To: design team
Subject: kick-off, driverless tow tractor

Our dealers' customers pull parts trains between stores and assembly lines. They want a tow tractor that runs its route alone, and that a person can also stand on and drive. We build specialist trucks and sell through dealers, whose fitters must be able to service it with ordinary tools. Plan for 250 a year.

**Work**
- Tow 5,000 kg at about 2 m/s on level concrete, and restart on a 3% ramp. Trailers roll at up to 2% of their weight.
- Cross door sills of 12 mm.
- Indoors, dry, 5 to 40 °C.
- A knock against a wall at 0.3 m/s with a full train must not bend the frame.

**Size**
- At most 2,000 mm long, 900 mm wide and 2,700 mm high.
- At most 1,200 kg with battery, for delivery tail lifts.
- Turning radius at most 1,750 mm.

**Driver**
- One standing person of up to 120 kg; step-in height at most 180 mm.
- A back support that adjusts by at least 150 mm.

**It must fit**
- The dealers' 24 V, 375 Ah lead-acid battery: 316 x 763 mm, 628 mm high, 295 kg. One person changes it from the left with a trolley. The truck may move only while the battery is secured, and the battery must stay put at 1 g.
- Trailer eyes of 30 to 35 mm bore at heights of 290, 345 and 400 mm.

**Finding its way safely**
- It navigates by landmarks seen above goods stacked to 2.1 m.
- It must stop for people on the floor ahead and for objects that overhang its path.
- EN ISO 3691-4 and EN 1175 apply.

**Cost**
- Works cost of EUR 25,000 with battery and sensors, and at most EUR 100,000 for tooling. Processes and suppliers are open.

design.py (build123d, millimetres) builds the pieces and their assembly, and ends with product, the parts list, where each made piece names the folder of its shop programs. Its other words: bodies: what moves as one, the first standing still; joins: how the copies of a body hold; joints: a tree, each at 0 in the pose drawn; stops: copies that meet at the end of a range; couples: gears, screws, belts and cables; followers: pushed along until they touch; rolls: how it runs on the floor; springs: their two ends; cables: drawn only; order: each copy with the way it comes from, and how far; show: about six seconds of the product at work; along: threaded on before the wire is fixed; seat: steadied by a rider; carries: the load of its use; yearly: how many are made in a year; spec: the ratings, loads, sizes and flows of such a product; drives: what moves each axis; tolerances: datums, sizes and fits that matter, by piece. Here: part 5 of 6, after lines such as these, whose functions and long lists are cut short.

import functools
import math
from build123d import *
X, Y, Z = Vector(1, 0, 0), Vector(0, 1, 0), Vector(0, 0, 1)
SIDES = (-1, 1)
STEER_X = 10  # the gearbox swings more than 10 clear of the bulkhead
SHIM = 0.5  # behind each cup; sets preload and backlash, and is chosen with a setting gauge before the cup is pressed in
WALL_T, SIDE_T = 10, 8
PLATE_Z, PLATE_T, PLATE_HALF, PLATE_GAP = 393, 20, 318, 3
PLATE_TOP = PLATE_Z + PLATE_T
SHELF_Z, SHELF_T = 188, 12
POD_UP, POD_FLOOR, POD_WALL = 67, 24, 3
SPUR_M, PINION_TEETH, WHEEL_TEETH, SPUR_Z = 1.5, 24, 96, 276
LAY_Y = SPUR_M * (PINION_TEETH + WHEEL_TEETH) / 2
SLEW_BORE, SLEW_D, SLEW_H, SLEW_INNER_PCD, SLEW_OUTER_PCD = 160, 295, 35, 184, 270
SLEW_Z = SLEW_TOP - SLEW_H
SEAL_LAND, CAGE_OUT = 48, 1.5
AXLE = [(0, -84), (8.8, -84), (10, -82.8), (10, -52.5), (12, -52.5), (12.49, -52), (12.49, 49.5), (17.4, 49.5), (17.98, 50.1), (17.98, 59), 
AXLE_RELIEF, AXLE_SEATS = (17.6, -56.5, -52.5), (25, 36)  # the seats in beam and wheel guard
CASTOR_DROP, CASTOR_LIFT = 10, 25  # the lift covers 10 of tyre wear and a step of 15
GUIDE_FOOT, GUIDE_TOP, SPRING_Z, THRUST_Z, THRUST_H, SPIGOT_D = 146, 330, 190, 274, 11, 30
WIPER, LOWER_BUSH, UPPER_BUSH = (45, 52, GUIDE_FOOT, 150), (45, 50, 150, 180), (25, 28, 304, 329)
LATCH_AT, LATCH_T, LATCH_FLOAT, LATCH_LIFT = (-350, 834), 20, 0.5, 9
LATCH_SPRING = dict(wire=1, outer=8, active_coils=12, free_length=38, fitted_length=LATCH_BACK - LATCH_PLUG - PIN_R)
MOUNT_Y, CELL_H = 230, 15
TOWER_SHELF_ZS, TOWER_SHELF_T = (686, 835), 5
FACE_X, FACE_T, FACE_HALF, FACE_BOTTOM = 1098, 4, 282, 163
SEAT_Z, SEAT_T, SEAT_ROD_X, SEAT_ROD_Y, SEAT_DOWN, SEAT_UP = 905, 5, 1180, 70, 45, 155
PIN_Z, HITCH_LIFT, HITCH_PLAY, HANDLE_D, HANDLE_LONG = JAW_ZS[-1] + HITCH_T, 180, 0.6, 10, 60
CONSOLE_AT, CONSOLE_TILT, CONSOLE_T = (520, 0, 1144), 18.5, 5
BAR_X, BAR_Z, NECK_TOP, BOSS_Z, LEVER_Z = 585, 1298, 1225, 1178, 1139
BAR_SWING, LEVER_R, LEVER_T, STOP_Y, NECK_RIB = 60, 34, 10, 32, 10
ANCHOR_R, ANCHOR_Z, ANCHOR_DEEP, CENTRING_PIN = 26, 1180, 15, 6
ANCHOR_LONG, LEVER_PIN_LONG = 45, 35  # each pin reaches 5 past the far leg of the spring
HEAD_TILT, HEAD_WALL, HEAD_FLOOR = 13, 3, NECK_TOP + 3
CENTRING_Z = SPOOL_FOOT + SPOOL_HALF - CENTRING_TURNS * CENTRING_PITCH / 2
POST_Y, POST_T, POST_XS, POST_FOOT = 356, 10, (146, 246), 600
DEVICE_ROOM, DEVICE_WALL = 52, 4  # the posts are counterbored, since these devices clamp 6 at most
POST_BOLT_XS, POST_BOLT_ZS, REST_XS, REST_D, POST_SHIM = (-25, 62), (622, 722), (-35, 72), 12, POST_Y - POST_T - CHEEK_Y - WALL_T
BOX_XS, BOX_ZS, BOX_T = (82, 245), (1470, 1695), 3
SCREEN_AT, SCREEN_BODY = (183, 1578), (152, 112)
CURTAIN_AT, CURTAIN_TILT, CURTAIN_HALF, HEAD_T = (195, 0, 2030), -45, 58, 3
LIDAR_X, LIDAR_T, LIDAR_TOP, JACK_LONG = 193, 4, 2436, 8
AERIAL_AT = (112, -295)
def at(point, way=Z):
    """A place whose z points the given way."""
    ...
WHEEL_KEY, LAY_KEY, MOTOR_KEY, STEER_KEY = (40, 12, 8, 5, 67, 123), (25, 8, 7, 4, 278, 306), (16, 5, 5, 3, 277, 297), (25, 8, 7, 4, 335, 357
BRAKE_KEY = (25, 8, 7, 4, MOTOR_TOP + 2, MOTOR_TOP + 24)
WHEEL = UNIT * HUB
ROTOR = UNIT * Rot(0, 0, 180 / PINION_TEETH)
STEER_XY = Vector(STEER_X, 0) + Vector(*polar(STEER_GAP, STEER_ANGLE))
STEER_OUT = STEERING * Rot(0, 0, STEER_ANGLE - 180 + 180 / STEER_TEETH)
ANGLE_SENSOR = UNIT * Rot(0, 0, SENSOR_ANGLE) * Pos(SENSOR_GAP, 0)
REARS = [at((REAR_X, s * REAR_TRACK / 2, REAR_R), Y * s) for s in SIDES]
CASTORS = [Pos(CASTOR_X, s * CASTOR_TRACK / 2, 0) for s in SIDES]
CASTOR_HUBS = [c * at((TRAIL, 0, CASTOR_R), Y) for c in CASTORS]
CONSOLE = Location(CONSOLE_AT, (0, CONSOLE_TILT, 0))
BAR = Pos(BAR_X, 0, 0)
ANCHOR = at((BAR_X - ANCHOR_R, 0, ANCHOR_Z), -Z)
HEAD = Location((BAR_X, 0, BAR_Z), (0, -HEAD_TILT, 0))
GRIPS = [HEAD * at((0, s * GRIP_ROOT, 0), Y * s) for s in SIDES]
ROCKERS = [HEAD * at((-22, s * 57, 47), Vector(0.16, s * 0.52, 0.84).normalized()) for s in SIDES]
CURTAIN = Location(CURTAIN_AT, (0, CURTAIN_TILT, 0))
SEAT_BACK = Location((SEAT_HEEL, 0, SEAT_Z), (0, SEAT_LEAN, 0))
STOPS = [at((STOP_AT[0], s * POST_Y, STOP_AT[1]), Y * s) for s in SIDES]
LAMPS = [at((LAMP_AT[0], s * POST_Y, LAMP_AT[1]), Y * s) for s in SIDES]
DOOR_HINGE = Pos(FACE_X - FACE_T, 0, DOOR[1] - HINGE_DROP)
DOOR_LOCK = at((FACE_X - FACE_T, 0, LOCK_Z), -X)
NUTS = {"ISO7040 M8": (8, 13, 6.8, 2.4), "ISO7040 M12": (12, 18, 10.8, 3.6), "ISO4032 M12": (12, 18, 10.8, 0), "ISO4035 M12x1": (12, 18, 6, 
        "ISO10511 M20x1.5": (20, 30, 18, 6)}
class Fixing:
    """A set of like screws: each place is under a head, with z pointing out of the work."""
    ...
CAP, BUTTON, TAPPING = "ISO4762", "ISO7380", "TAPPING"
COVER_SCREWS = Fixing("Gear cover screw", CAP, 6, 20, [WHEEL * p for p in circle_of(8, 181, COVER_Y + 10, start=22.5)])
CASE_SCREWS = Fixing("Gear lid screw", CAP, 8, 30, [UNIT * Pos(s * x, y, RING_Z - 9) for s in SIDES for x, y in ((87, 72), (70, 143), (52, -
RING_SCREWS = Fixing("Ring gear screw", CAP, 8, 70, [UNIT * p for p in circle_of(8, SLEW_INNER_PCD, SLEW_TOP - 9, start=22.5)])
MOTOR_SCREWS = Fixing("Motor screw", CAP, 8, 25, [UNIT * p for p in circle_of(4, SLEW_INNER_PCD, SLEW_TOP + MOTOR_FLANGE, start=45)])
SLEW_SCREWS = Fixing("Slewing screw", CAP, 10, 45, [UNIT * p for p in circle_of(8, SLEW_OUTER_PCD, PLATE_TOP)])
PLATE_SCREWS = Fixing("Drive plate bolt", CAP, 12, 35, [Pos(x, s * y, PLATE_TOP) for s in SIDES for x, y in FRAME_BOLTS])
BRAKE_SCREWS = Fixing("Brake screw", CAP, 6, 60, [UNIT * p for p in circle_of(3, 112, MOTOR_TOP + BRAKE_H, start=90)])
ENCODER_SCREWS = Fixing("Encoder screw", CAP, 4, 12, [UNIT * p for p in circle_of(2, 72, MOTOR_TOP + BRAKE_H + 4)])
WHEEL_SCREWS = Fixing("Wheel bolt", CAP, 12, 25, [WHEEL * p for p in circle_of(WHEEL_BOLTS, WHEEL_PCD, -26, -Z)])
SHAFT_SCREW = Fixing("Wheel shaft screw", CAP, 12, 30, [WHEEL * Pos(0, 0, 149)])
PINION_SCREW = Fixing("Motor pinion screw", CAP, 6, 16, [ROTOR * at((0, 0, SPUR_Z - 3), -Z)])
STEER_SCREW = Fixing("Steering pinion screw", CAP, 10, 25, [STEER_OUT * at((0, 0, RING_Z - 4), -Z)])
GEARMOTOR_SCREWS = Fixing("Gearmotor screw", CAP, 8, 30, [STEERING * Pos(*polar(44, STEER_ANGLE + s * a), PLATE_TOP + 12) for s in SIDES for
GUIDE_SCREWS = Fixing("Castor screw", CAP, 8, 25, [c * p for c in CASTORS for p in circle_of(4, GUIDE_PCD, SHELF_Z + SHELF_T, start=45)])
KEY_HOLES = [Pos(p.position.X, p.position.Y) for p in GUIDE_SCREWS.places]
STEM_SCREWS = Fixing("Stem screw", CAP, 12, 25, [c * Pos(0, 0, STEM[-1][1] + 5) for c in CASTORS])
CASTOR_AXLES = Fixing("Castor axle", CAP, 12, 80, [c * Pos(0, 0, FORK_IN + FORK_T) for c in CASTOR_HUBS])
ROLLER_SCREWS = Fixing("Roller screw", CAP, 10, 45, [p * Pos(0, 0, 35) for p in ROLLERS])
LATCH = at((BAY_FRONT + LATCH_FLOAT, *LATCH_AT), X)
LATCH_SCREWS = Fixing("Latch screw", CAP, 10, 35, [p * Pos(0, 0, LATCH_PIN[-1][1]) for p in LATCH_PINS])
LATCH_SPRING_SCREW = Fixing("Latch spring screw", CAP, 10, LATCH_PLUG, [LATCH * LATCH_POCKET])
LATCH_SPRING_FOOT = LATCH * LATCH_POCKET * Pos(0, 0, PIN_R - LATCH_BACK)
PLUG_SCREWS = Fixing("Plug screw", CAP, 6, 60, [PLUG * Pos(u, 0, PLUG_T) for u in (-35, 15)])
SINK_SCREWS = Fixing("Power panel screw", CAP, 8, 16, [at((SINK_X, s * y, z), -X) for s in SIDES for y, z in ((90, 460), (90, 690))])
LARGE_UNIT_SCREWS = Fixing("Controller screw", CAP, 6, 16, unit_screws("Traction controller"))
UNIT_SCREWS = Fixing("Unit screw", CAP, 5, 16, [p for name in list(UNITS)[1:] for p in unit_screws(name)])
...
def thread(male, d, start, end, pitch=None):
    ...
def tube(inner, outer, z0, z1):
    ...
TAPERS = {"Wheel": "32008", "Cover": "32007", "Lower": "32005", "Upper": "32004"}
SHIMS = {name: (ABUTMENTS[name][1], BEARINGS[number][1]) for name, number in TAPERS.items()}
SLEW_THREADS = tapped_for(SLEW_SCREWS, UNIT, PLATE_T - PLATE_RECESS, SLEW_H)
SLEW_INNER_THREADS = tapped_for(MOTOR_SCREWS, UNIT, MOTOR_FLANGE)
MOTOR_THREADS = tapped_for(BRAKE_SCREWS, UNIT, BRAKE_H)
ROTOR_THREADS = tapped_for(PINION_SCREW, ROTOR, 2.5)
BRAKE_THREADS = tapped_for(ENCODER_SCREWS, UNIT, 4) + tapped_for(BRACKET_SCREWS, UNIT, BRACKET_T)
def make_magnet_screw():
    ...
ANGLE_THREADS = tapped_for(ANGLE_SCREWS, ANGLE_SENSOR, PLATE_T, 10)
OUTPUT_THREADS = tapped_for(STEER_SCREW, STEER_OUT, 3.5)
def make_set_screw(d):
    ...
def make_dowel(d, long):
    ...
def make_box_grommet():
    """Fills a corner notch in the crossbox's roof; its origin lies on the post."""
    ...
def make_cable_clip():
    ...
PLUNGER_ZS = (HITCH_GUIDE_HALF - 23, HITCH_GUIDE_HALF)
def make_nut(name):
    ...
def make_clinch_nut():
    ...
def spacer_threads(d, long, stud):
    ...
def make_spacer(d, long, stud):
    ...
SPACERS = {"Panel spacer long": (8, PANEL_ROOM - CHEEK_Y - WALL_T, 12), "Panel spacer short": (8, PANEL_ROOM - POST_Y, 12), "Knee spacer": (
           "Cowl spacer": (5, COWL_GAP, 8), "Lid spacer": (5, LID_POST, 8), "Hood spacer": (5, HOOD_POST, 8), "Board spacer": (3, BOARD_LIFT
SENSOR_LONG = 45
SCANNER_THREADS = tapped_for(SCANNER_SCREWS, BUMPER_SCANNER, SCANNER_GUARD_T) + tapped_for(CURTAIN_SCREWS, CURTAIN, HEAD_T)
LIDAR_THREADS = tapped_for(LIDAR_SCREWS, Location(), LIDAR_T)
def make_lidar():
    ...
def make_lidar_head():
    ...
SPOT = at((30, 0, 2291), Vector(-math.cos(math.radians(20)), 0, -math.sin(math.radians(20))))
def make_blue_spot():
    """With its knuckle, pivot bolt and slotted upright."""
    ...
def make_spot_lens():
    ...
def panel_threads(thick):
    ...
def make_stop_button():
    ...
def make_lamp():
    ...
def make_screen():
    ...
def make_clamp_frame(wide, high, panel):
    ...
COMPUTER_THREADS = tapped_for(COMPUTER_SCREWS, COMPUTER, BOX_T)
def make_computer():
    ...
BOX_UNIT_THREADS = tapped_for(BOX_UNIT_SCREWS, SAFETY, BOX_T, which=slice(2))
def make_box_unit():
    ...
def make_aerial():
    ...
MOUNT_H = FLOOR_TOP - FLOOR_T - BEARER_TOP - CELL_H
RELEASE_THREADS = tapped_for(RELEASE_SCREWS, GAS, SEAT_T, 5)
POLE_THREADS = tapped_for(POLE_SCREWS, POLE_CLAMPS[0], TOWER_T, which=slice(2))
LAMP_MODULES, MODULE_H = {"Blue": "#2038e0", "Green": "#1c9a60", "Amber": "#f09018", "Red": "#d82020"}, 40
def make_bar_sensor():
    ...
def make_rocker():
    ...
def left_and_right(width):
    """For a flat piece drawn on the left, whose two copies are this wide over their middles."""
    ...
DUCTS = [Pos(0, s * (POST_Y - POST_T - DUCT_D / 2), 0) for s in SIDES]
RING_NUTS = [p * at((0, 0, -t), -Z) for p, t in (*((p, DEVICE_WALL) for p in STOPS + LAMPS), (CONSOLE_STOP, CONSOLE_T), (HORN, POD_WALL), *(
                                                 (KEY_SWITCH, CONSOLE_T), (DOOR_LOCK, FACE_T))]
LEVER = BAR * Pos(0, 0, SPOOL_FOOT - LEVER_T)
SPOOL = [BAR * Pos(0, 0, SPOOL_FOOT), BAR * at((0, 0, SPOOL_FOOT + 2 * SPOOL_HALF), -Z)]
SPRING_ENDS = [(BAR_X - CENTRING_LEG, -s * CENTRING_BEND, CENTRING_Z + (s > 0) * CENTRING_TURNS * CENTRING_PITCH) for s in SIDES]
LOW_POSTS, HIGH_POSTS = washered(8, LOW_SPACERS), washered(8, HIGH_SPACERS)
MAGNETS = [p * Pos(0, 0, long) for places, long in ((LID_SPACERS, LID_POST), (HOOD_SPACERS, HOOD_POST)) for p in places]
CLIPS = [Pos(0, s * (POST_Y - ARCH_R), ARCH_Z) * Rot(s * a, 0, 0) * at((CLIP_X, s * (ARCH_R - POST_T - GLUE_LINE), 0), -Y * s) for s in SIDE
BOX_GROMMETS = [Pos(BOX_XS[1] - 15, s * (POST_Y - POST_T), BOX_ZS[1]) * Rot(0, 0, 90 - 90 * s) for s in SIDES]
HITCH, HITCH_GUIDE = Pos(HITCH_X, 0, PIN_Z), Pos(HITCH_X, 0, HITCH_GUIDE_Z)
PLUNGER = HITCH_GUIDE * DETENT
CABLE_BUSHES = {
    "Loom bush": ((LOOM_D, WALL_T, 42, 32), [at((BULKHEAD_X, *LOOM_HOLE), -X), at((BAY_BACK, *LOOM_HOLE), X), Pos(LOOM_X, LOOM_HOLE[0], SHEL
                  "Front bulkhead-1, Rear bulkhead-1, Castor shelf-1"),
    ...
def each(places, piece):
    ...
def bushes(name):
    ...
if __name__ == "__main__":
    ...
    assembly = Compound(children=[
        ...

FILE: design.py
        make_neck(),  # Neck-1
        BAR * make_handlebar_shaft(),  # Handlebar shaft-1
        LEVER * make_stop_lever(),  # Stop lever-1
        LEVER * Pos(-LEVER_R, 0, 0) * make_dowel(CENTRING_PIN, LEVER_PIN_LONG),  # Lever pin-1
        ANCHOR * Pos(0, 0, -ANCHOR_DEEP) * make_dowel(CENTRING_PIN, ANCHOR_LONG),  # Anchor pin-1
        *each(SPOOL, make_spring_sleeve()),  # Spring sleeve
        LEVER * Rot(180, 0, 0) * make_magnet_screw(),  # Handlebar magnet-1
        BAR * Pos(0, 0, CENTRING_Z) * make_centring_spring(),  # Centring spring-1
        BAR * make_bar_sensor(),  # Handlebar sensor-1
        HEAD * make_head_tray(),  # Head tray-1
        HEAD * make_head_cover(),  # Head cover-1
        at((BAR_X, 0, BAR_Z), Y) * make_cross_bar(),  # Cross bar-1
        *each(GRIPS, make_grip()),  # Grip
        *each(ROCKERS, make_rocker()),  # Thumb switch
        make_post_left(),  # Post left-1
        make_post_right(),  # Post right-1
        *each(left_and_right(2 * (POST_Y - POST_T) - POST_SHIM), make_post_shim()),  # Post shim
        *each(DUCTS, make_cable_duct()),  # Cable duct
        *each([p * at((0, 0, -POST_T - POST_SHIM - WALL_T), -Z) for p in POST_SCREWS.places], make_nut("ISO7040 M12")),  # Post nut
        *each(CLIPS, make_cable_clip()),  # Cable clip
        make_crossbox(),  # Crossbox-1
        *each(BOX_GROMMETS, make_box_grommet()),  # Crossbox grommet
        *each(CLINCH_NUTS, make_clinch_nut()),  # Clinch nut
        make_crossbox_back(),  # Crossbox back-1
        *each([CURTAIN * p for p in left_and_right(2 * CURTAIN_HALF - HEAD_T)], make_curtain_cheek()),  # Curtain cheek
        CURTAIN * make_curtain_web(),  # Curtain web-1
        CURTAIN * make_visor(),  # Visor-1
        make_lidar_bracket(),  # Lidar bracket-1
        *each([p * Pos(0, 0, JACK_LONG) for p in LIDAR_JACKS], make_set_screw(6)),  # Lidar jack screw
        make_lidar(),  # Lidar-1
        make_lidar_head(),  # Lidar head-1
        make_blue_spot(),  # Blue spot-1
        SPOT_SCREW.places[0] * at((0, 0, -6 - LIDAR_T), -Z) * make_nut("ISO7040 M8"),  # Blue spot nut-1
        SPOT * make_spot_lens(),  # Blue spot lens-1
        *each(STOPS, make_stop_button()),  # Stop button
        *each(STOPS, tube(22.3, 90, 0, 2)),  # Stop label
        *each(LAMPS, make_lamp()),  # Lamp
        *each(RING_NUTS, tube(22, 30, 0, 7)),  # Ring nut
        SCREEN * make_screen(),  # Screen-1
        SCREEN * make_clamp_frame(*SCREEN_BODY, BOX_T),  # Screen clamp-1
        COMPUTER * make_computer(),  # Computer-1
        SAFETY * make_box_unit(),  # Safety controller-1
        SWITCH * make_box_unit(),  # Network switch-1
        Pos(*AERIAL_AT, BOX_ZS[1]) * make_aerial(),  # Aerial-1
        at((*AERIAL_AT, BOX_ZS[1] - BOX_T), -Z) * make_nut("ISO4035 M12x1"),  # Aerial nut-1
        *each(LOW_POSTS, make_spacer(*SPACERS["Panel spacer long"])),  # Panel spacer long
        *each(HIGH_POSTS, make_spacer(*SPACERS["Panel spacer short"])),  # Panel spacer short
        *each(KNEE_SPACERS, make_spacer(*SPACERS["Knee spacer"])),  # Knee spacer
        *each(HOOD_SPACERS, make_spacer(*SPACERS["Hood spacer"])),  # Hood spacer
        *each(COWL_SPACERS, make_spacer(*SPACERS["Cowl spacer"])),  # Cowl spacer
        *each(LID_SPACERS, make_spacer(*SPACERS["Lid spacer"])),  # Lid spacer
        *each(BOARD_POSTS, make_spacer(*SPACERS["Board spacer"])),  # Board spacer
        *bushes("Loom bush"),  # Loom bush
        *bushes("Power bush"),  # Power bush
        *bushes("Latch bush"),  # Latch bush
        *bushes("Plate bush"),  # Plate bush
        *bushes("Nose bush"),  # Nose bush
        *bushes("Tower bush"),  # Tower bush
        *bushes("Rope bush"),  # Rope bush
        *bushes("Pole bush"),  # Pole bush
        *bushes("Duct bush"),  # Duct bush
        *COVER_SCREWS.copies(),  # Gear cover screw
        *CASE_SCREWS.copies(),  # Gear lid screw
        *RING_SCREWS.copies(),  # Ring gear screw
        *MOTOR_SCREWS.copies(),  # Motor screw
        *SLEW_SCREWS.copies(),  # Slewing screw
        *PLATE_SCREWS.copies(),  # Drive plate bolt
        *BRAKE_SCREWS.copies(),  # Brake screw
        *ENCODER_SCREWS.copies(),  # Encoder screw
        *WHEEL_SCREWS.copies(),  # Wheel bolt
        *SHAFT_SCREW.copies(),  # Wheel shaft screw
        *PINION_SCREW.copies(),  # Motor pinion screw
        *STEER_SCREW.copies(),  # Steering pinion screw
        *GEARMOTOR_SCREWS.copies(),  # Gearmotor screw
        *GUIDE_SCREWS.copies(),  # Castor screw
        *STEM_SCREWS.copies(),  # Stem screw
        *CASTOR_AXLES.copies(),  # Castor axle
        *ROLLER_SCREWS.copies(),  # Roller screw
        *LATCH_SCREWS.copies(),  # Latch screw
        *LATCH_SPRING_SCREW.copies(),  # Latch spring screw
        *PLUG_SCREWS.copies(),  # Plug screw
        *SINK_SCREWS.copies(),  # Power panel screw
        *LARGE_UNIT_SCREWS.copies(),  # Controller screw
        *UNIT_SCREWS.copies(),  # Unit screw
        *BOARD_SCREWS.copies(),  # Board screw
        *BRACKET_SCREWS.copies(),  # Lead bracket screw
        *ANGLE_SCREWS.copies(),  # Angle sensor screw
        *FAN_SCREWS.copies(),  # Fan screw
        *SKIRT_SCREWS.copies(),  # Skirt screw
        *BUMPER_SCREWS.copies(),  # Bumper screw
        *SCANNER_SCREWS.copies(),  # Bumper scanner screw
        *CURTAIN_SCREWS.copies(),  # Curtain scanner screw
        *POST_SCREWS.copies(),  # Post bolt
        *PANEL_SCREWS.copies(),  # Side panel screw
        *TOE_SCREWS.copies(),  # Toe strip screw
        *HOOD_SCREWS.copies(),  # Hood screw
        *COWL_SCREWS.copies(),  # Cowl screw
        *CLEAT_SCREWS.copies(),  # Cleat screw
        *POD_SCREWS.copies(),  # Pod screw
        *KNEE_SCREWS.copies(),  # Knee wall screw
        *FLOOR_SCREWS.copies(),  # Floor screw
        *SILL_SCREWS.copies(),  # Sill screw
        *AMPLIFIER_SCREWS.copies(),  # Amplifier screw
        *STRAP_SCREW.copies(),  # Strap screw
        *STALK_SCREWS.copies(),  # Stalk bolt
        *CONSOLE_SCREWS.copies(),  # Console screw
        *NECK_SCREWS.copies(),  # Neck screw
        *BAR_SENSOR_SCREWS.copies(),  # Handlebar sensor screw
        *HEAD_SCREWS.copies(),  # Head screw
        *BAR_SCREW.copies(),  # Cross bar screw
        *SPLITTER_SCREWS.copies(),  # Splitter screw
        *TOWER_SCREWS.copies(),  # Tower bolt
        *HITCH_SCREWS.copies(),  # Hitch bolt
        *FACE_SCREWS.copies(),  # Tower panel screw
        *INCH_SCREWS.copies(),  # Inching pod screw
        *JUNCTION_SCREWS.copies(),  # Junction box screw
        *RELEASE_SCREWS.copies(),  # Release head screw
        *GAS_SCREWS.copies(),  # Gas spring screw
        *POLE_SCREWS.copies(),  # Pole clamp screw
        *BACK_SCREWS.copies(),  # Crossbox screw
        *COMPUTER_SCREWS.copies(),  # Computer screw
        *BOX_UNIT_SCREWS.copies(),  # Crossbox unit screw
        *LIDAR_FOOT_SCREWS.copies(),  # Lidar bracket screw
        *LIDAR_SCREWS.copies(),  # Lidar screw
        *SPOT_SCREW.copies(),  # Blue spot screw
    ])


# ======================================================================== Product

RED, GREY, BLACK, ZINC = "#e8431f paint", "#4c4f55 paint", "#232427 paint", "zinc steel"
SHELL, DARK = "#505257 plastic", "#2c2d30 plastic"
S235, S355, DC01, C45, ALLOY, GEAR_STEEL = "mild steel S235", "structural steel S355", "steel DC01", "steel C45", "alloy steel 42CrMo4", "case-hardening steel 16MnCr5"
FREE = "free-cutting steel 11SMnPb30"
MADE = [
    (S235, GREY, "Rear bulkhead, Front bulkhead, Bay floor, Bay rim, Cheek, Front plate, Castor shelf, Cover rail, Base plate, Beam, Bearer, Tail plate, Bumper band, Bumper top, "
                 "Bumper back, Scanner guard, Knee wall, Knee cap, Floor plate, Tower shelf, Console plate, Console post, Post left, Post right, Cable duct, Crossbox, Crossbox back, "
                 "Curtain cheek, Curtain web, Visor, Lidar bracket, Pole, Holder, Stringer, Panel rail, Battery stop, Battery keeper, Drive frame"),
    (S355, GREY, "Stalk, Drive plate"),
    (S235, RED, "Bay side left, Bay side right, Fender, Wheel guard, Tower shell, Tower wall, Rope guide"),
    (S235, BLACK, "Pocket liner, Seat frame, Seat gusset"),
    (S235, ZINC, "Toe strip, Lead bracket"),
    (S235, "nickel", "Castor fork"),
    (S355, "nickel", "Castor stem"),
    (DC01, ZINC, "Post shim"),
    (S355, ZINC, "Stop lever, Battery latch"),
    (S355, BLACK, "Gear lid, Hitch plate, Hitch jaw, Hitch guide, Seat rod"),
    (DC01, RED, "Side panel left, Side panel right"),
    ("ductile iron", RED, "Skirt"),
    ("ductile iron", BLACK, "Gear housing"),
    ("cast iron", BLACK, "Gear cover, Wheel centre, Rear wheel centre"),
    (GEAR_STEEL, "steel", "Spur wheel, Motor pinion, Steering pinion"),
    (ALLOY, "steel", "Ring gear, Wheel shaft"),
    (ALLOY, ZINC, "Rear axle, Hitch pin"),
    (FREE, "steel", "Crown spacer, Pinion spacer"),
    (FREE, ZINC, "End washer, Inner axle sleeve, Middle axle sleeve, Outer axle sleeve, Roller pin, Latch pin, Handlebar shaft, Cross bar"),
    ("cast iron", "cast iron", "Castor guide"),
    ("acetal (POM)", "white plastic", "Battery roller, Spring sleeve"),
    ("spring steel", "blackened steel", "Castor spring, Centring spring, Latch spring"),
    ("aluminium 6061-T6", "aluminium", "Power plate, Sill"),
    ("aluminium 6063-T6", "aluminium", "Lid tube"),
    ("ABS", SHELL, "Hood, Cowl, Horn pod, Battery lid, Console tub, Head tray, Head cover"),
    ("ABS", "#38393c plastic", "Tower panel, Tower door"),
    ("ABS", "black plastic", "Door bin"),
    ("aluminium A356", GREY, "Neck"),
    ("foam", SHELL, "Grip"),
    ("foam", "#3c3d41 plastic", "Seat cushion, Seat loop"),
    ("rubber", "#3a3b3e rubber", "Mat, Drive tyre, Rear tyre"),
    ("FR4", "green", "Interface board"),
]
pieces = {name: {"folder": name.lower().replace(" ", "_"), "material": material, "finish": finish} for material, finish, names in MADE for name in names.split(", ")}
pieces["Rear axle"]["threads"] = [thread(True, 20, (0, 0, AXLE[0][1]), (0, 0, AXLE_RELIEF[1]), 1.5)]


def buy(name, what, finish=None, grams=None, threads=None, material=None):
    pieces[name] = {k: v for k, v in dict(bought=what, finish=finish, grams=grams, threads=threads, material=material).items() if v}


for fixing in Fixing.every:
    buy(fixing.name, fixing.bought, "blackened steel" if fixing.kind == BUTTON else None)
for name, size in SPACERS.items():
    buy(name, f"hexagon spacer M{size[0]} x {size[1]}, male and female", ZINC, threads=spacer_threads(*size), material="steel")
for name, (size, *_) in CABLE_BUSHES.items():
    buy(name, f"push-in cable bush {size[0]:g} x {size[1]}", "black rubber", material="TPE")
for name, number in TAPERS.items():
    for half in ("cone", "cup"):
        buy(f"{name} bearing {half}", f"{half} of a taper roller bearing {number}", "steel", material="steel")
    buy(f"{name} bearing shim", f"shim for a bearing's outer ring, {SHIMS[name][0]} x {SHIMS[name][1]} x {SHIM}", "steel", material="steel")
for name, key in (("Brake", BRAKE_KEY), ("Crown", WHEEL_KEY), ("Spur", LAY_KEY), ("Motor", MOTOR_KEY), ("Steering", STEER_KEY)):
    buy(f"{name} key", f"parallel key DIN 6885 A {key[1]} x {key[2]} x {key[5] - key[4]}", "steel", material="steel")
MOTOR = "three-phase traction motor 24 V 3 kW, 12 N m at 2400 rpm, 27 N m peak, 3000 rpm at most"
GEARMOTOR = "steering motor 24 V 400 W with encoder, spring-applied brake of 1.5 N m and planetary gearhead 50:1, 120 N m, with a bearing nose for 5 kN at the pinion"
# Bevel gears come from a gear cutter as a matched pair
BEVELS = "bevel gear set, module 2.5, 13 and 65 teeth, case-hardened and lapped as a pair"
SLEWING, BRAKE = "four-point slewing bearing 160 x 295 x 35", "spring-applied brake 24 V 30 W, 32 N m"
SCANNER, LIDAR, SPOT_LAMP = "safety laser scanner 24 V 8 W, 270 degrees, PL d, with switched fields", "navigation lidar 24 V 10 W, 360 degrees", "blue spot LED lamp 24 V 6 W"
GAS_SPRING, CASTOR_WHEEL = "lockable gas spring with release head and lever, stroke 200, 120 N", "polyurethane wheel 100 x 40 with ball bearings and axle sleeve"
PLUNGER_UNIT = "spring plunger M10 x 23 with ball of 6, 40 to 80 N"
CONNECTOR, LIGHT_TOWER = "battery connector DIN 43589, 320 A", "LED light tower 24 V 4 W, four modules, with clamp foot"
ANGLE_UNIT = "geared absolute steering encoder 24 V, two channels, CANopen Safety, with a backlash-free pinion of module 3, 20 teeth"
LOCK_UNIT, HINGE_UNIT = "quarter-turn cam lock M22 with wing knob and cranked cam", "stainless stop hinge 300 x 56, opens 90 degrees"
buy("Traction motor", MOTOR, "aluminium", 21000, MOTOR_THREADS)
buy("Traction rotor", MOTOR, "steel", 7000, ROTOR_THREADS)
buy("Brake", BRAKE, BLACK, 3600, BRAKE_THREADS)
buy("Brake disc", BRAKE, "steel", 300)
buy("Encoder", "safety encoder 24 V, hollow shaft 12, with two separate pairs of tracks A and B", "aluminium", 250)
buy("Handlebar magnet", "position magnet on a screw M8", ZINC, 18, [thread(True, 8, (0, 0, 0), (0, 0, -12))])
buy("Angle sensor", ANGLE_UNIT, "aluminium", 320, ANGLE_THREADS)
buy("Angle sensor pinion", ANGLE_UNIT, "black plastic", 90)
buy("Handlebar sensor", "contactless angle sensor 24 V, two separately supplied channels of 0.5 to 4.5 V", DARK, 40)
buy("Steering gearmotor", GEARMOTOR, BLACK, 5700)
buy("Steering output", GEARMOTOR, "steel", 400, OUTPUT_THREADS)
buy("Crown wheel", BEVELS, "steel", material="steel")
buy("Bevel pinion", BEVELS, "steel", material="steel")
buy("Slewing inner ring", SLEWING, "steel", threads=SLEW_INNER_THREADS, material="steel")
buy("Slewing outer ring", SLEWING, "steel", threads=SLEW_THREADS, material="steel")
buy("Shaft seal", f"radial shaft seal {SEAL_LAND} x 62 x 7", "black rubber", material="rubber NBR")
buy("Cover O-ring", "ORING 164x2.5")
buy("Motor O-ring", "ORING 65x3")
buy("Breather", "breather M10 with riser and baffle", "brass", 40, [thread(True, 10, (0, 0, 0), (0, 0, -10))])
buy("Level plug", "oil filler and level plug M12", ZINC, 20, [thread(True, 12, (0, 0, 0), (0, 0, -10))])
buy("Nilos ring", "Nilos ring 32004 AV", ZINC, material="steel")
buy("Drain plug", "magnetic drain plug M10", ZINC, 14, [thread(True, 10, (0, 0, 0), (0, 0, -10))])
buy("Gear lid dowel", "ISO2338 8x20")
buy("Ring gear dowel", "ISO2338 8x20")
buy("Rest pin", "ISO2338 12x20")
buy("Lever pin", f"ISO2338 {CENTRING_PIN}x{LEVER_PIN_LONG}")
buy("Anchor pin", f"ISO2338 {CENTRING_PIN}x{ANCHOR_LONG}")
buy("Hitch cross pin", f"ISO2338 {HANDLE_D}x{HANDLE_LONG}")
buy("Scanner jack screw", "ISO4026 M5x8")
buy("Lidar jack screw", "ISO4026 M6x8")
buy("Motor pinion washer", "washer DIN 440 M6", ZINC, material="steel")
buy("Steering pinion washer", "washer DIN 440 M10", ZINC, material="steel")
buy("Rear bearing inner", "BEARING 6205")
buy("Rear bearing outer", "BEARING 6205")
buy("Circlip", "circlip DIN 472 52 x 2", "blackened steel", material="spring steel")
buy("Hub circlip", "circlip DIN 471 25 x 1.2", "blackened steel", material="spring steel")
pieces["Circlip"]["flexible"] = pieces["Hub circlip"]["flexible"] = True
buy("Thrust bearing", "thrust ball bearing 51105", "steel", 60)
for name, (inner, outer, z0, z1) in (("Lower", LOWER_BUSH), ("Upper", UPPER_BUSH)):
    buy(f"{name} castor bush", f"PTFE-lined plain bush ISO 3547 {inner} x {outer} x {z1 - z0}", "steel", material="steel")
buy("Castor wiper", f"wiper seal in a steel case, {WIPER[0]} x {WIPER[1]} x {WIPER[3] - WIPER[2]}", "black rubber", material="rubber NBR")
buy("Castor wheel", CASTOR_WHEEL, "#3a3b3e rubber", 900)
buy("Castor sleeve", CASTOR_WHEEL, "steel", 90)
buy("Castor nut", "ISO4032 M12")
buy("Axle washer", "ISO7089 M20")
buy("Axle nut", "ISO10511 M20x1.5")
buy("Post nut", "ISO7040 M12")
buy("Aerial nut", "ISO4035 M12x1")
buy("Clinch nut", "CLINCH M5")
buy("Blue spot nut", "ISO7040 M8")
buy("Small washer", "washer ISO 7093 M5", "blackened steel", material="steel")
buy("Large washer", "washer ISO 7093 M8", "blackened steel", material="steel")
buy("Door lock", LOCK_UNIT, "black plastic", 25, [thread(True, 22, (0, 0, -FACE_T), (0, 0, -14), 1.0)])
buy("Door knob", LOCK_UNIT, "black plastic", 12)
buy("Door cam", LOCK_UNIT, ZINC, 16)
buy("Hinge leaf", HINGE_UNIT, "blackened steel", material="stainless steel 304")
buy("Door leaf", HINGE_UNIT, "blackened steel", material="stainless steel 304")
buy("Hitch washer", "ISO7089 M16")
buy("Plunger", PLUNGER_UNIT, "blackened steel", 9, [thread(True, 10, (0, 0, PLUNGER_ZS[1]), (0, 0, PLUNGER_ZS[0]))])
buy("Plunger ball", PLUNGER_UNIT, "steel", 1)
buy("Pot magnet", "ferrite pot magnet 20 x 6 with stud M5, 30 N", ZINC, 11, [thread(True, 5, (0, 0, 0), (0, 0, -8))])
buy("Striker", "rimmed steel striker for a pot magnet of 20", ZINC, material="steel")
buy("Cleat", "cable cleat for three leads of 11 mm and two of 5 mm", "black plastic", 120)
buy("Cable clip", "self-adhesive cable clip 28 x 12", "black plastic", material="PA6")
buy("Crossbox grommet", "split cable grommet 30 x 28", "black rubber", material="TPE")
buy("Bush", "flanged plain bush 20 x 23 x 12", "#b8a878 plastic", material="acetal (POM)")
buy("Battery", "lead-acid traction battery 24 V 375 Ah, 12 cells in a steel tray with a latch notch", "#63686e paint", 295000)
buy("Latch knob", "ball knob DIN 319, 25 mm, with stud M8", "black plastic", 18, [thread(True, 8, (0, 0, 0), (0, 0, -12))])
for name, d, reach, grams in (("Latch sensor", 12, 4, 25), ("Tray sensor", 18, 12, 50)):
    buy(name, f"inductive proximity sensor M{d} x 1, 24 V, range {reach} mm, on while it sees steel", "brass", grams, [thread(True, d, (0, 0, SENSOR_LONG - 10), (0, 0, 0), 1.0)])
buy("Latch sensor nut", "ISO4035 M12x1")
buy("Tray sensor nut", "sensor lock nut M18 x 1", "brass", 8, [thread(False, 18, (0, 0, 0), (0, 0, NUTS["M18x1"][2]), 1.0)])
buy("Battery socket", CONNECTOR, "black plastic", 520)
buy("Battery plug", CONNECTOR, "black plastic", 580)
buy("Traction controller", "AC traction controller 24 V 350 A with brake and contactor outputs and low-battery cut-back", DARK, 3800)
buy("Steering controller", "steering controller 24 V 50 A peak, with safe torque off and a brake output", DARK, 1100)
buy("Contactor", "main contactor 24 V 200 A with a mirror contact", "black plastic", 600)
buy("Fuse holder", "fuse holder with main fuse 200 A, steering fuse 40 A and control fuse 20 A", "black plastic", 220)
buy("Converter", "DC/DC converter, 9 to 36 V in, 24 V 240 W out, fused, with remote enable", "aluminium", 800)
buy("Fan", "fan 80 x 25, 24 V 3 W", "black plastic", 90)
buy("Horn", "panel sounder 22 mm, 24 V 2 W", "black plastic", 25, panel_threads(POD_WALL))
buy("Scanner", SCANNER, "#f0b400 paint", 950, SCANNER_THREADS)
buy("Scanner head", SCANNER, "black plastic", 250)
buy("Lidar", LIDAR, "#77797e paint", 1100, LIDAR_THREADS)
buy("Lidar head", LIDAR, "black plastic", 300)
buy("Blue spot", SPOT_LAMP, GREY, 520)
buy("Blue spot lens", SPOT_LAMP, "#3a5a9c plastic", 30)
buy("Stop button", "emergency stop button 22 mm, two opening contacts, 24 V", "#e02418 plastic", 70, panel_threads(DEVICE_WALL))
buy("Console stop button", "flat emergency stop button 22 mm, two opening contacts, 24 V", "#e02418 plastic", 70, panel_threads(CONSOLE_T))
buy("Key switch", "key switch 22 mm, 24 V, off and on", "black plastic", 75, panel_threads(CONSOLE_T))
buy("Stop label", "emergency stop backing disc 90 mm", "#ffd800 plastic", 12)
buy("Lamp", "LED indicator lamp 22 mm, 24 V 1 W", "#e6ece8 plastic", 50, panel_threads(DEVICE_WALL))
buy("Ring nut", "ring nut M22 x 1", "black plastic", 4, [thread(False, 22, (0, 0, 0), (0, 0, 7), 1.0)])
buy("Screen", "7-inch touch screen 24 V 8 W", "#a8c8a0 plastic", 650)
buy("Display", "multifunction display 24 V 2 W with key pad", "black plastic", 180)
buy("Screen clamp", "panel clamp frame 152 x 112", ZINC, 60)
buy("Display clamp", "panel clamp frame 70 x 80", "black plastic", 20)
buy("Computer", "fanless navigation computer 24 V 45 W", GREY, 4200, COMPUTER_THREADS)
buy("Safety controller", "two-channel safety controller 24 V 6 W, with encoder and analogue inputs and two test pulse outputs", "#f0b400 plastic", 450, BOX_UNIT_THREADS)
buy("Network switch", "Ethernet switch 24 V 5 W", DARK, 400, BOX_UNIT_THREADS)
buy("Aerial", "WLAN aerial with stud M12 x 1", "#9a9ca2 plastic", 110, [thread(True, 12, (0, 0, 0), (0, 0, -10), 1.0)])
buy("Inching pod", "inching switch pod 24 V, two buttons with two contacts each", DARK, 45)
buy("Junction box", "passive distribution box with seven M12 sockets", "black plastic", 260)
buy("Splitter", "passive distribution box with three M8 sockets", "black plastic", 60)
buy("Thumb switch", "thumb travel switch 22 mm, 24 V, sprung to neutral, with two separately supplied tracks", "#e8431f plastic", 25, panel_threads(HEAD_WALL))
buy("Floor mount", f"vibration mount 50 x {MOUNT_H}, M8 stud and nut", "black rubber", 160, spacer_threads(8, MOUNT_H, 10))
buy("Presence sensor", "flat load cell 2 kN, 50 x 15, M8 stud and nut", "aluminium", 110,
    [thread(True, 8, (0, 0, 0), (0, 0, -10)), thread(False, 8, (0, 0, CELL_H), (0, 0, CELL_H - 12))])
buy("Load amplifier", "summing amplifier 24 V 1 W for four load cells, with a switching output", "aluminium", 220)
buy("Antistatic strap", "conductive rubber earthing strap 25 x 3", "black rubber", 15, material="rubber")
buy("Gas spring", GAS_SPRING, BLACK, 480)
buy("Gas spring rod", GAS_SPRING, "chrome", 240, RELEASE_THREADS)
buy("Pole clamp", "pipe clamp for 38 mm", "black plastic", 70, POLE_THREADS)
buy("Radio", "radio call unit 24 V 3 W with a double pipe clamp", GREY, 420)
buy("Light tower foot", LIGHT_TOWER, "black plastic", 130)
for name, colour in LAMP_MODULES.items():
    buy(f"{name} light", LIGHT_TOWER, f"{colour} plastic", 35)

COUNT = {"Cheek": 2, "Curtain cheek": 2, "Castor shelf": 2, "Stringer": 2, "Beam": 2, "Bearer": 2, "Battery roller": 6, "Roller pin": 6, "Floor mount": 4, "Presence sensor": 4,
         "Knee spacer": 4, "Console post": 4, "Lid spacer": 4, "Lid tube": 4, "Board spacer": 6, "Hood spacer": 2, "Cowl spacer": 2, "Gear lid dowel": 2, "Ring gear dowel": 2,
         "Battery keeper": 2, "Pole clamp": 2, "Seat rod": 2, "Seat gusset": 2, "Hitch jaw": 4, "Hitch washer": 4, "Clinch nut": 4, "Crossbox grommet": 2, "Post shim": 2, "Scanner jack screw": 2,
         "Lidar jack screw": 4, "Latch pin": 2, "Spring sleeve": 2, **{f.name: len(f.places) for f in Fixing.every}}


def named(names):
    """The copies that these names stand for: all of a piece, or the one that is numbered."""
    return [copy for name in names.split(", ") for copy in ([name] if name.rpartition("-")[2].isdigit() else [f"{name}-{k + 1}" for k in range(COUNT.get(name, 1))])]


def joined(kind, text):
    """Pairs from lines of the form: piece: those that it is joined to."""
    return [[a, b, kind] for line in text.strip().split("\n") for a in named(line.split(": ")[0].strip()) for b in named(line.split(": ")[1])]


def sides(text):
    """A text with # for the left and the right copy's number."""
    return "\n".join(text.strip().replace("#", n) for n in "12")


def series(name, first, last):
    return ", ".join(f"{name}-{k}" for k in range(first, last + 1))


def put(names, way=Z, travel=60):
    return {"put": [names] if names[0] == "@" else named(names), "from": list(Vector(way)), "travel": travel}


def lead(names, *moves):
    return {"put": [names] if names[0] == "@" else named(names), "path": [list(Vector(m)) for m in moves]}


def first(names):
    return {"put": named(names)}


def group(name, *steps):
    return {"group": name, "steps": list(steps)}


def drive_in(fixing, *numbers, then=()):
    """A step for each direction in which these screws go in; then is the rest of their way, outward."""
    ways = {}
    for k, place in enumerate(fixing.places, 1):
        if k in numbers or not numbers:
            ways.setdefault(tuple(round(v, 5) for v in place.z_axis.direction), []).append(f"{fixing.name}-{k}")
    return [lead(", ".join(copies), Vector(way) * (fixing.length + 2), *then) for way, copies in ways.items()]


CORNERS = ((1, "left", -Y), (2, "right", Y))
UP, AXIAL, AHEAD = CONSOLE.z_axis.direction, CURTAIN.z_axis.direction, -SEAT_BACK.x_axis.direction

bodies = {
    "frame": [],
    "drive unit": named("Gear housing, Gear lid, Gear cover, Wheel bearing cup, Cover bearing cup, Lower bearing cup, Upper bearing cup, Shaft seal, Cover O-ring, Motor O-ring, Breather, Drain plug, "
                        "Level plug, Gear lid dowel, Ring gear, Ring gear dowel, Ring gear screw, Slewing inner ring, Traction motor, Brake, Encoder, Gear cover screw, Gear lid screw, "
                        "Lead bracket, Lead bracket screw, Cleat-1, Cleat screw-1, Cleat screw-2, Motor screw, Brake screw, "
                        "Encoder screw, Wheel bearing shim, Cover bearing shim, Lower bearing shim, Upper bearing shim"),
    "drive wheel": named("Wheel shaft, Crown spacer, Crown wheel, Crown key, End washer-1, Wheel bearing cone, Cover bearing cone, Wheel shaft screw, Wheel centre, Drive tyre, Wheel bolt"),
    "pinion shaft": named("Bevel pinion, Pinion spacer, Spur wheel, Spur key, Lower bearing cone, Upper bearing cone, Nilos ring"),
    "traction rotor": named("Traction rotor, Motor pinion, Motor key, Motor pinion washer, Motor pinion screw, Brake disc, Brake key, Hub circlip"),
    "steering pinion": named("Steering output, Steering pinion, Steering key, Steering pinion washer, Steering pinion screw"),
    "sensor pinion": ["Angle sensor pinion-1"],
    "handlebar": named("Handlebar shaft, Stop lever, Lever pin, Spring sleeve, Handlebar magnet, Head tray, Head cover, Head screw, Cross bar, Cross bar screw, Grip-1, Grip-2, "
                       "Thumb switch-1, Thumb switch-2, Ring nut-7, Ring nut-8"),
    "seat": named("Seat frame, Seat rod, Seat gusset, Seat cushion, Seat loop, Gas spring rod, Release head screw"),
    "hitch pin": named("Hitch pin, Hitch cross pin"),
    "detent": ["Plunger ball-1"],
    "battery latch": named("Battery latch, Latch knob, Latch spring screw"),
    "door": named("Tower door, Door bin, Door leaf, Door lock, Ring nut-10"),
    "door lock": named("Door knob, Door cam"),
}
joints = [
    # The controller limits the steering from the absolute angle sensor, with no hard stop
    {"name": "steering", "type": "hinge", "on": "frame", "moves": "drive unit", "at": [STEER_X, 0, SLEW_Z + SLEW_H / 2], "axis": Z, "range": [-90, 90]},
    {"name": "drive wheel", "type": "hinge", "on": "drive unit", "moves": "drive wheel", "at": WHEEL.position, "axis": Y},
    {"name": "pinion shaft", "type": "hinge", "on": "drive unit", "moves": "pinion shaft", "at": [STEER_X, LAY_Y, SPUR_Z], "axis": Z},
    {"name": "traction rotor", "type": "hinge", "on": "drive unit", "moves": "traction rotor", "at": [STEER_X, 0, PLATE_Z], "axis": Z},
    {"name": "steering pinion", "type": "hinge", "on": "frame", "moves": "steering pinion", "at": STEER_XY + Z * PLATE_TOP, "axis": Z},
    {"name": "sensor pinion", "type": "hinge", "on": "frame", "moves": "sensor pinion", "at": ANGLE_SENSOR.position + Z * SLEW_Z, "axis": Z},
    {"name": "handlebar", "type": "hinge", "on": "frame", "moves": "handlebar", "at": [BAR_X, 0, NECK_TOP], "axis": Z, "range": [-BAR_SWING, BAR_SWING]},
    {"name": "seat", "type": "slide", "on": "frame", "moves": "seat", "at": [SEAT_ROD_X, 0, TOWER_SHELF_ZS[1]], "axis": Z, "range": [-SEAT_DOWN, SEAT_UP],
     "holds_by": ["Gas spring-1", "Gas spring rod-1"]},
    {"name": "hitch pin", "type": "slide", "on": "frame", "moves": "hitch pin", "at": HITCH.position, "axis": Z, "range": [0, HITCH_LIFT],
     "holds_by": ["Plunger ball-1", "Hitch pin-1"]},
    {"name": "detent", "type": "slide", "on": "frame", "moves": "detent", "at": (PLUNGER * Pos(0, 0, PLUNGER_ZS[0])).position, "axis": Y, "range": [-0.3, 1.3]},
    {"name": "battery latch", "type": "hinge", "on": "frame", "moves": "battery latch", "at": LATCH.position + X * LATCH_T / 2, "axis": X, "range": [0, LATCH_LIFT]},
    {"name": "door", "type": "hinge", "on": "frame", "moves": "door", "at": DOOR_HINGE.position, "axis": -Y, "range": [0, 90], "after": {"door lock": 90},
     "holds_by": ["Door cam-1", "Tower panel-1"]},
    {"name": "door lock", "type": "hinge", "on": "door", "moves": "door lock", "at": DOOR_LOCK.position, "axis": X, "range": [0, 90], "holds_by": ["Door lock-1", "Door knob-1"]},
]
stops = [{"joint": "handlebar", "at": s * BAR_SWING, "between": ["Stop lever-1", "Neck-1"]} for s in SIDES]
stops += [{"joint": "seat", "at": v, "between": ["Gas spring rod-1", "Gas spring-1"]} for v in (-SEAT_DOWN, SEAT_UP)]
stops += [{"joint": "hitch pin", "at": v, "between": ["Hitch cross pin-1", copy]} for v, copy in ((0, "Hitch jaw-4"), (HITCH_LIFT, "Hitch guide-1"))]
stops += [{"joint": "battery latch", "at": v, "between": ["Battery latch-1", "Latch pin-2"]} for v in (0, LATCH_LIFT)]
stops += [{"joint": "door", "at": 0, "between": ["Tower door-1", "Tower panel-1"]}, {"joint": "door", "at": 90, "between": ["Door leaf-1", "Hinge leaf-1"]}]
stops += [{"joint": "door lock", "at": v, "between": ["Door knob-1", "Door lock-1"]} for v in (0, 90)]
springs = [{"copy": "Centring spring-1", "from": ["frame", SPRING_ENDS[0]], "to": ["handlebar", SPRING_ENDS[1]], "window": True},
           {"copy": "Latch spring-1", "from": ["frame", LATCH_SPRING_FOOT.position], "to": ["battery latch", LATCH_SPRING_FOOT.position + Y * LATCH_SPRING["fitted_length"]]}]
for n, hand, _ in CORNERS:
    castor = CASTORS[n - 1].position
    bodies[f"{hand} wheel"] = named(f"Rear wheel centre-{n}, Rear tyre-{n}, Rear bearing outer-{2 * n - 1}, Rear bearing outer-{2 * n}, Circlip-{n}")
    bodies[f"{hand} castor"] = named(f"Castor fork-{n}, Castor stem-{n}, End washer-{n + 1}, Stem screw-{n}, Castor axle-{n}, Castor nut-{n}, Castor sleeve-{n}")
    bodies[f"{hand} castor wheel"] = [f"Castor wheel-{n}"]
    joints += [{"name": f"{hand} wheel", "type": "hinge", "on": "frame", "moves": f"{hand} wheel", "at": REARS[n - 1].position, "axis": Y},
               {"name": f"{hand} castor", "type": "turn-slide", "on": "frame", "moves": f"{hand} castor", "at": castor + Z * SHELF_Z, "axis": Z,
                "range": {"slide": [-CASTOR_DROP, CASTOR_LIFT], "turn": [-180, 180]}, "holds_by": "load"},
               {"name": f"{hand} castor wheel", "type": "hinge", "on": f"{hand} castor", "moves": f"{hand} castor wheel", "at": CASTOR_HUBS[n - 1].position, "axis": Y}]
    stops += [{"joint": f"{hand} castor.slide", "at": -CASTOR_DROP, "between": [f"End washer-{n + 1}", f"Castor guide-{n}"]},
              {"joint": f"{hand} castor.slide", "at": CASTOR_LIFT, "between": [f"Castor stem-{n}", f"Thrust bearing-{n}"]}]
    springs += [{"copy": f"Castor spring-{n}", "from": [f"{hand} castor", castor + Z * SPRING_Z], "to": ["frame", castor + Z * THRUST_Z]}]

# Welds are MAG fillets; those along thin sheet are stitched, 40 in every 100, from the middle outward.
joins = joined("weld", """
    Bay floor: Rear bulkhead, Front bulkhead
    Base plate: Rear bulkhead, Beam, Tail plate
    Beam: Rear bulkhead, Bearer, Panel rail, Tail plate
    Drive frame: Front bulkhead, Cheek
    Castor shelf, Stringer: Front bulkhead, Front plate
    Battery stop: Front bulkhead, Rear bulkhead, Bay side right
    Battery keeper: Rear bulkhead
    Cheek: Front bulkhead, Cover rail
    Bay side left, Bay side right, Bay rim: Front bulkhead, Rear bulkhead
    Bay side left, Bay side right: Bay floor, Base plate
    Bumper top: Bumper band, Bumper back, Scanner guard
    Knee cap: Knee wall
    Console plate: Holder, Console post
    Tower shell: Tower wall, Tower shelf-1, Tower shelf-2, Rope guide
    Pocket liner: Tower shelf-1
    Seat frame: Seat rod, Seat gusset
    Hitch plate: Hitch jaw, Hitch guide
    Post left: Post right, Crossbox, Cable duct-1, Curtain cheek-1
    Post right: Crossbox, Cable duct-2, Curtain cheek-2
    Visor, Curtain web: Curtain cheek
""") + joined("weld", sides("""
    Fender-#: Beam-#, Wheel guard-#
    Castor shelf-#: Cheek-#, Stringer-#
    Castor stem-#: Castor fork-#
""")) + joined("press", """
    Gear housing: Wheel bearing cup, Lower bearing cup, Shaft seal, Gear lid dowel
    Gear cover: Cover bearing cup
    Gear lid: Upper bearing cup, Ring gear dowel
    Cheek-1: Rest pin-1, Rest pin-2
    Cheek-2: Rest pin-3, Rest pin-4
    Wheel shaft: Wheel bearing cone, Cover bearing cone
    Bevel pinion: Lower bearing cone, Upper bearing cone
    Rear wheel centre-1: Rear bearing outer-1, Rear bearing outer-2
    Rear wheel centre-2: Rear bearing outer-3, Rear bearing outer-4
    Tower shelf-1: Bush-1, Bush-2
    Tower shelf-2: Bush-3, Bush-4
    Neck: Bush-5, Bush-6
    Castor guide-1: Thrust bearing-1, Lower castor bush-1, Upper castor bush-1, Castor wiper-1
    Castor guide-2: Thrust bearing-2, Lower castor bush-2, Upper castor bush-2, Castor wiper-2
    Hitch pin: Hitch cross pin
    Stop lever: Lever pin
    Neck: Anchor pin
    Crossbox back: Clinch nut
""") + joined("overmould", """
    Drive tyre: Wheel centre
    Rear tyre-1: Rear wheel centre-1
    Rear tyre-2: Rear wheel centre-2
""") + joined("glue", """
    Mat: Floor plate
    Wheel shaft screw: Wheel shaft
    Seat cushion, Seat loop: Seat frame
    Cross bar: Grip-1, Grip-2
    Tower door: Door bin, Door leaf
    Tower panel: Hinge leaf
    Battery lid: Striker-1, Striker-2, Striker-3, Striker-4, Lid tube
    Hood: Striker-5, Striker-6
    Post left: Cable clip-1, Cable clip-2, Cable clip-3, Crossbox grommet-1
    Post right: Cable clip-4, Cable clip-5, Cable clip-6, Crossbox grommet-2
""") + joined("clamp", """
    Pole: Pole clamp, Radio, Light tower foot
    Screen: Screen clamp
    Display: Display clamp
""")
joins += joined("rests", "Battery: Battery roller")
joins += [[f"Pot magnet-{k}", f"Striker-{k}", "magnet"] for k in range(1, len(MAGNETS) + 1)]
joins += [[f"{name}-{k}", host, "press"] for name, (*_, hosts) in CABLE_BUSHES.items() for k, host in enumerate(named(hosts), 1)]

order = [
    # The chassis is welded and painted
    first("Rear bulkhead"), put("Bay floor", -X), put("Front bulkhead", -X), put("Base plate", X), put("Beam"), put("Bearer"), put("Panel rail", Z, 170), put("Tail plate", X),
    put("Fender-1", -Y), put("Fender-2", Y), put("Wheel guard-1", -Y), put("Wheel guard-2", Y), put("Drive frame", -X), put("Castor shelf", -X), put("Stringer", -Z, 150),
    put("Cheek-1", -Y), put("Cheek-2", Y), put("Front plate", -X), put("Cover rail", -X, 250), put("Battery stop", Y), put("Battery keeper", Z, 110),
    put("Bay side left", -Y), put("Bay side right", Y), put("Bay rim"), put("Rest pin-1, Rest pin-2", -Y, 20), put("Rest pin-3, Rest pin-4", Y, 20),
    put("Loom bush-1, Power bush, Latch bush", -X, 14), put("Loom bush-2, Nose bush-1", X, 14),
    put("Drive plate", -X, 280), *drive_in(PLATE_SCREWS), put("Loom bush-3, Plate bush", Z, 24),
    # Skirt and bumper, while the drive compartment is empty
    put("Skirt", -X, 150), *drive_in(SKIRT_SCREWS),
    group("bumper", first("Bumper top"), put("Bumper band", -Z), put("Bumper back", -Z, 130), lead("Scanner guard", Z * 110), put("Nose bush-2", -X, 14),
          put("Scanner-1, Scanner head-1", -Z, 180), *drive_in(SCANNER_SCREWS), put("Scanner jack screw", X, 10)),
    put("@bumper", -X, 100), *drive_in(BUMPER_SCREWS),
    # Power panel
    group("power panel", first("Power plate"), put("Traction controller, Steering controller, Contactor, Fuse holder, Converter", -X), *drive_in(LARGE_UNIT_SCREWS), *drive_in(UNIT_SCREWS),
          put("Board spacer", -X), put("Interface board", -X), *drive_in(BOARD_SCREWS)),
    lead("@power panel", -X * 160, Z * 520), *drive_in(SINK_SCREWS), put("Fan", Y), *drive_in(FAN_SCREWS),
    # Drive unit: each cup is pressed on to its shim in the bare casting, and the bevel pinion goes up through its cup from the drum
    group("drive unit", first("Gear housing"), put("Wheel bearing shim", Y, 130), put("Wheel bearing cup", Y, 130), put("Lower bearing shim", Z, 120), put("Lower bearing cup", Z, 120),
          lead("Bevel pinion", -Z * 115, Y * 120), put("Lower bearing cone", Z, 120), put("Pinion spacer", Z, 100), lead("Spur key", X * 10, Z * 60), put("Spur wheel"),
          put("Nilos ring"), put("Upper bearing cone"), put("Gear lid dowel"),
          group("gear lid", first("Gear lid"), put("Upper bearing shim", -Z), put("Upper bearing cup", -Z)), put("@gear lid"), *drive_in(CASE_SCREWS),
          put("Wheel bearing cone", Y, 130), put("Shaft seal", -Y), put("Wheel shaft", -Y, 160), put("Crown spacer", Y, 120), lead("Crown key", X * 6, Y * 90), put("Crown wheel", Y, 90),
          put("Cover bearing cone", Y), put("End washer-1", Y), *drive_in(SHAFT_SCREW),
          group("cover", first("Gear cover"), {"put": ["Cover O-ring-1"], "in_place": "opened"}, put("Drain plug", Y), put("Cover bearing shim", -Y), put("Cover bearing cup", -Y)),
          put("@cover", Y), *drive_in(COVER_SCREWS), put("Level plug", -Y, 20), put("Breather"),
          put("Ring gear dowel"), put("Ring gear"), put("Slewing inner ring, Slewing outer ring"), *drive_in(RING_SCREWS),
          group("motor", first("Traction motor, Traction rotor"), {"put": ["Motor O-ring-1"], "in_place": "opened"}, put("Motor key", ROTOR.x_axis.direction), put("Motor pinion", -Z),
                put("Motor pinion washer", -Z), *drive_in(PINION_SCREW), put("Brake key", ROTOR.x_axis.direction)),
          put("@motor", Z, 150), *drive_in(MOTOR_SCREWS), put("Brake, Brake disc", Z, 90), put("Hub circlip"), *drive_in(BRAKE_SCREWS),
          put("Encoder"), *drive_in(ENCODER_SCREWS), put("Lead bracket"), *drive_in(BRACKET_SCREWS), put("Cleat-1", Y), *drive_in(CLEAT_SCREWS, 1, 2),
          group("drive wheel", first("Wheel centre"), {"put": ["Drive tyre-1"], "in_place": "poured"}), put("@drive wheel", -Y, 110), *drive_in(WHEEL_SCREWS)),
    put("@drive unit", -Z, 830), *drive_in(SLEW_SCREWS, then=(Z * 410, -X * 500)), put("Steering gearmotor, Steering output", Z, 100), *drive_in(GEARMOTOR_SCREWS),
    put("Steering key", STEER_OUT.x_axis.direction, 8), put("Steering pinion", -Z, 40), put("Steering pinion washer", -Z, 20), *drive_in(STEER_SCREW),
    put("Angle sensor, Angle sensor pinion", -Z, 100), *drive_in(ANGLE_SCREWS, then=(Z * 410, -X * 500)),
]
for n, hand, out in CORNERS:
    order += [
        group(f"{hand} castor", first(f"Castor fork-{n}"), put(f"Castor stem-{n}"), put(f"Castor wheel-{n}, Castor sleeve-{n}", -Z, 90), *drive_in(CASTOR_AXLES, n),
              put(f"Castor nut-{n}", -Y), put(f"Castor spring-{n}", Z, 160),
              group(f"{hand} guide", first(f"Castor guide-{n}"), put(f"Thrust bearing-{n}", -Z, 150), put(f"Lower castor bush-{n}", -Z), put(f"Castor wiper-{n}", -Z),
                    put(f"Upper castor bush-{n}")),
              put(f"@{hand} guide", Z, 200), put(f"End washer-{n + 1}", Z, 20), *drive_in(STEM_SCREWS, n)),
        put(f"@{hand} castor", -Z, 360), *drive_in(GUIDE_SCREWS, *range(4 * n - 3, 4 * n + 1), then=(Z * 228, -X * 400)),
        group(f"{hand} wheel", first(f"Rear wheel centre-{n}"), {"put": [f"Rear tyre-{n}"], "in_place": "poured"},
              put(f"Rear bearing inner-{2 * n - 1}, Rear bearing outer-{2 * n - 1}", out, 90),
              put(f"Middle axle sleeve-{n}", out, 90), put(f"Rear bearing inner-{2 * n}, Rear bearing outer-{2 * n}", out), put(f"Circlip-{n}", out),
              put(f"Inner axle sleeve-{n}", -out), put(f"Outer axle sleeve-{n}", out)),
        put(f"@{hand} wheel", -Z, 260), put(f"Rear axle-{n}", out, 150), put(f"Axle washer-{n}", -out, 40), put(f"Axle nut-{n}", -out, 40)]
for numbers, way in (((1, 2, 3), X), ((4, 5, 6), -X)):
    order += [step for k in numbers for step in (group(f"roller {k}", first(f"Roller pin-{k}"), put(f"Battery roller-{k}", -way)), put(f"@roller {k}", way))]
order += [
    put("Cleat-2", -Y), *drive_in(CLEAT_SCREWS, 3, 4),
    *drive_in(ROLLER_SCREWS), lead("Tray sensor", Z * 15, -Y * 100, Z * 150), lead("Tray sensor nut", Z * 38, -Y * 100, Z * 150), put("Latch sensor", -X, 15), put("Latch sensor nut", -X, 40),
    # Console and handlebar
    put("Stalk", X, 80), *drive_in(STALK_SCREWS),
    group("console",
          group("neck", first("Neck"), put("Bush-5"), put("Bush-6, Anchor pin", -Z, 90),
                group("head", first("Handlebar shaft"), put("Head tray", Z, 110), put("Cross bar", Y, 320), *drive_in(BAR_SCREW),
                      group("head cover", first("Head cover"), *(put(f"Thumb switch-{k}", p.z_axis.direction, 20) for k, p in enumerate(ROCKERS, 1)),
                            *(put(f"Ring nut-{k}", -p.z_axis.direction, 20) for k, p in enumerate(ROCKERS, 7))),
                      put("@head cover", HEAD.z_axis.direction), *drive_in(HEAD_SCREWS), put("Grip-1", -Y, 120), put("Grip-2", Y, 120)),
                put("@head", Z, 100), put("Spring sleeve-2", -Z, 70), put("Centring spring", -Z, 70), put("Spring sleeve-1", -Z, 70),
                group("lever", first("Stop lever"), put("Lever pin")), put("@lever", -Z, 70), put("Handlebar magnet", -Z, 70),
                put("Handlebar sensor", -Z), *drive_in(BAR_SENSOR_SCREWS)),
          group("console plate", first("Console plate"), put("Holder", -CONSOLE.x_axis.direction), put("Console post", -UP)),
          {"put": ["@neck"]}, put("@console plate", -UP, 100), *drive_in(NECK_SCREWS),
          put("Display", UP, 40), put("Display clamp", -UP), put("Splitter", -UP), *drive_in(SPLITTER_SCREWS),
          put("Console stop button, Key switch", UP, 50), put("Ring nut-5, Ring nut-9", -UP), put("Console tub", -UP, 100)),
    put("@console", UP), *drive_in(CONSOLE_SCREWS),
    # Platform
    put("Knee spacer", X), group("knee wall", first("Knee wall"), put("Knee cap")), lead("@knee wall", X * 45, Z * 50, X * 100), *drive_in(KNEE_SCREWS),
    put("Presence sensor"), put("Floor mount"), put("Load amplifier"), *drive_in(AMPLIFIER_SCREWS), put("Antistatic strap", -Z), *drive_in(STRAP_SCREW),
    put("Sill-1", -Y), put("Sill-2", Y), *drive_in(SILL_SCREWS),
    put("Floor plate", Z, 200), *drive_in(FLOOR_SCREWS), put("Mat", Z, 150),
    # Tower, seat, pole and hitch
    group("hitch", first("Hitch plate"), put("Hitch jaw, Hitch guide", X)), put("@hitch", X), put("Hitch washer", X), *drive_in(HITCH_SCREWS),
    put("Hitch pin", Z, 410), put("Hitch cross pin", Y, 50), put("Plunger, Plunger ball", Y, 40),
    group("tower", first("Tower shell"), put("Tower wall", Z, 800), put("Tower shelf-1", Z, 400), put("Pocket liner", Z, 400), put("Tower shelf-2", Z, 250), put("Rope guide"),
          put("Bush-1, Bush-2", -Z, 30), put("Bush-3, Bush-4, Tower bush-2, Rope bush", Z, 30), put("Tower bush-1", X, 10), put("Inching pod-1", -Y), put("Inching pod-2", Y), *drive_in(INCH_SCREWS),
          put("Junction box", -X, 250), *drive_in(JUNCTION_SCREWS)),
    put("@tower", Z, 300), *drive_in(TOWER_SCREWS, then=(-X * 370, Z * 900)), put("Gas spring, Gas spring rod", Z, 280), *drive_in(GAS_SCREWS),
    group("seat", first("Seat frame"), put("Seat rod", -Z), put("Seat gusset", -X), put("Seat loop", AHEAD)), put("@seat", Z, 340), *drive_in(RELEASE_SCREWS), put("Seat cushion", -X, 200),
    group("tower panel", first("Tower panel"),
          group("door", first("Tower door"), put("Door bin", X), put("Door lock, Door knob", -X), put("Ring nut-10", X)),
          put("@door", -X), put("Hinge leaf, Door leaf", X), put("Door cam", X)),
    lead("@tower panel", -X * 250, -Y * 700), put(series("Small washer", 3, 8), -X), *drive_in(FACE_SCREWS),
    put("Pole clamp", -X, 10), *drive_in(POLE_SCREWS), put("Pole", Z, 220), put("Pole bush", -Z, 15), put("Radio", Z, 180),
    put("Light tower foot, Blue light, Green light, Amber light, Red light"),
    # Gantry
    put("Cowl spacer, Lid spacer", Z, 20), put(series("Pot magnet", 1, 4), Z, 20), put("Hood spacer", -X, 20), put(series("Pot magnet", 5, 6), -X, 20),
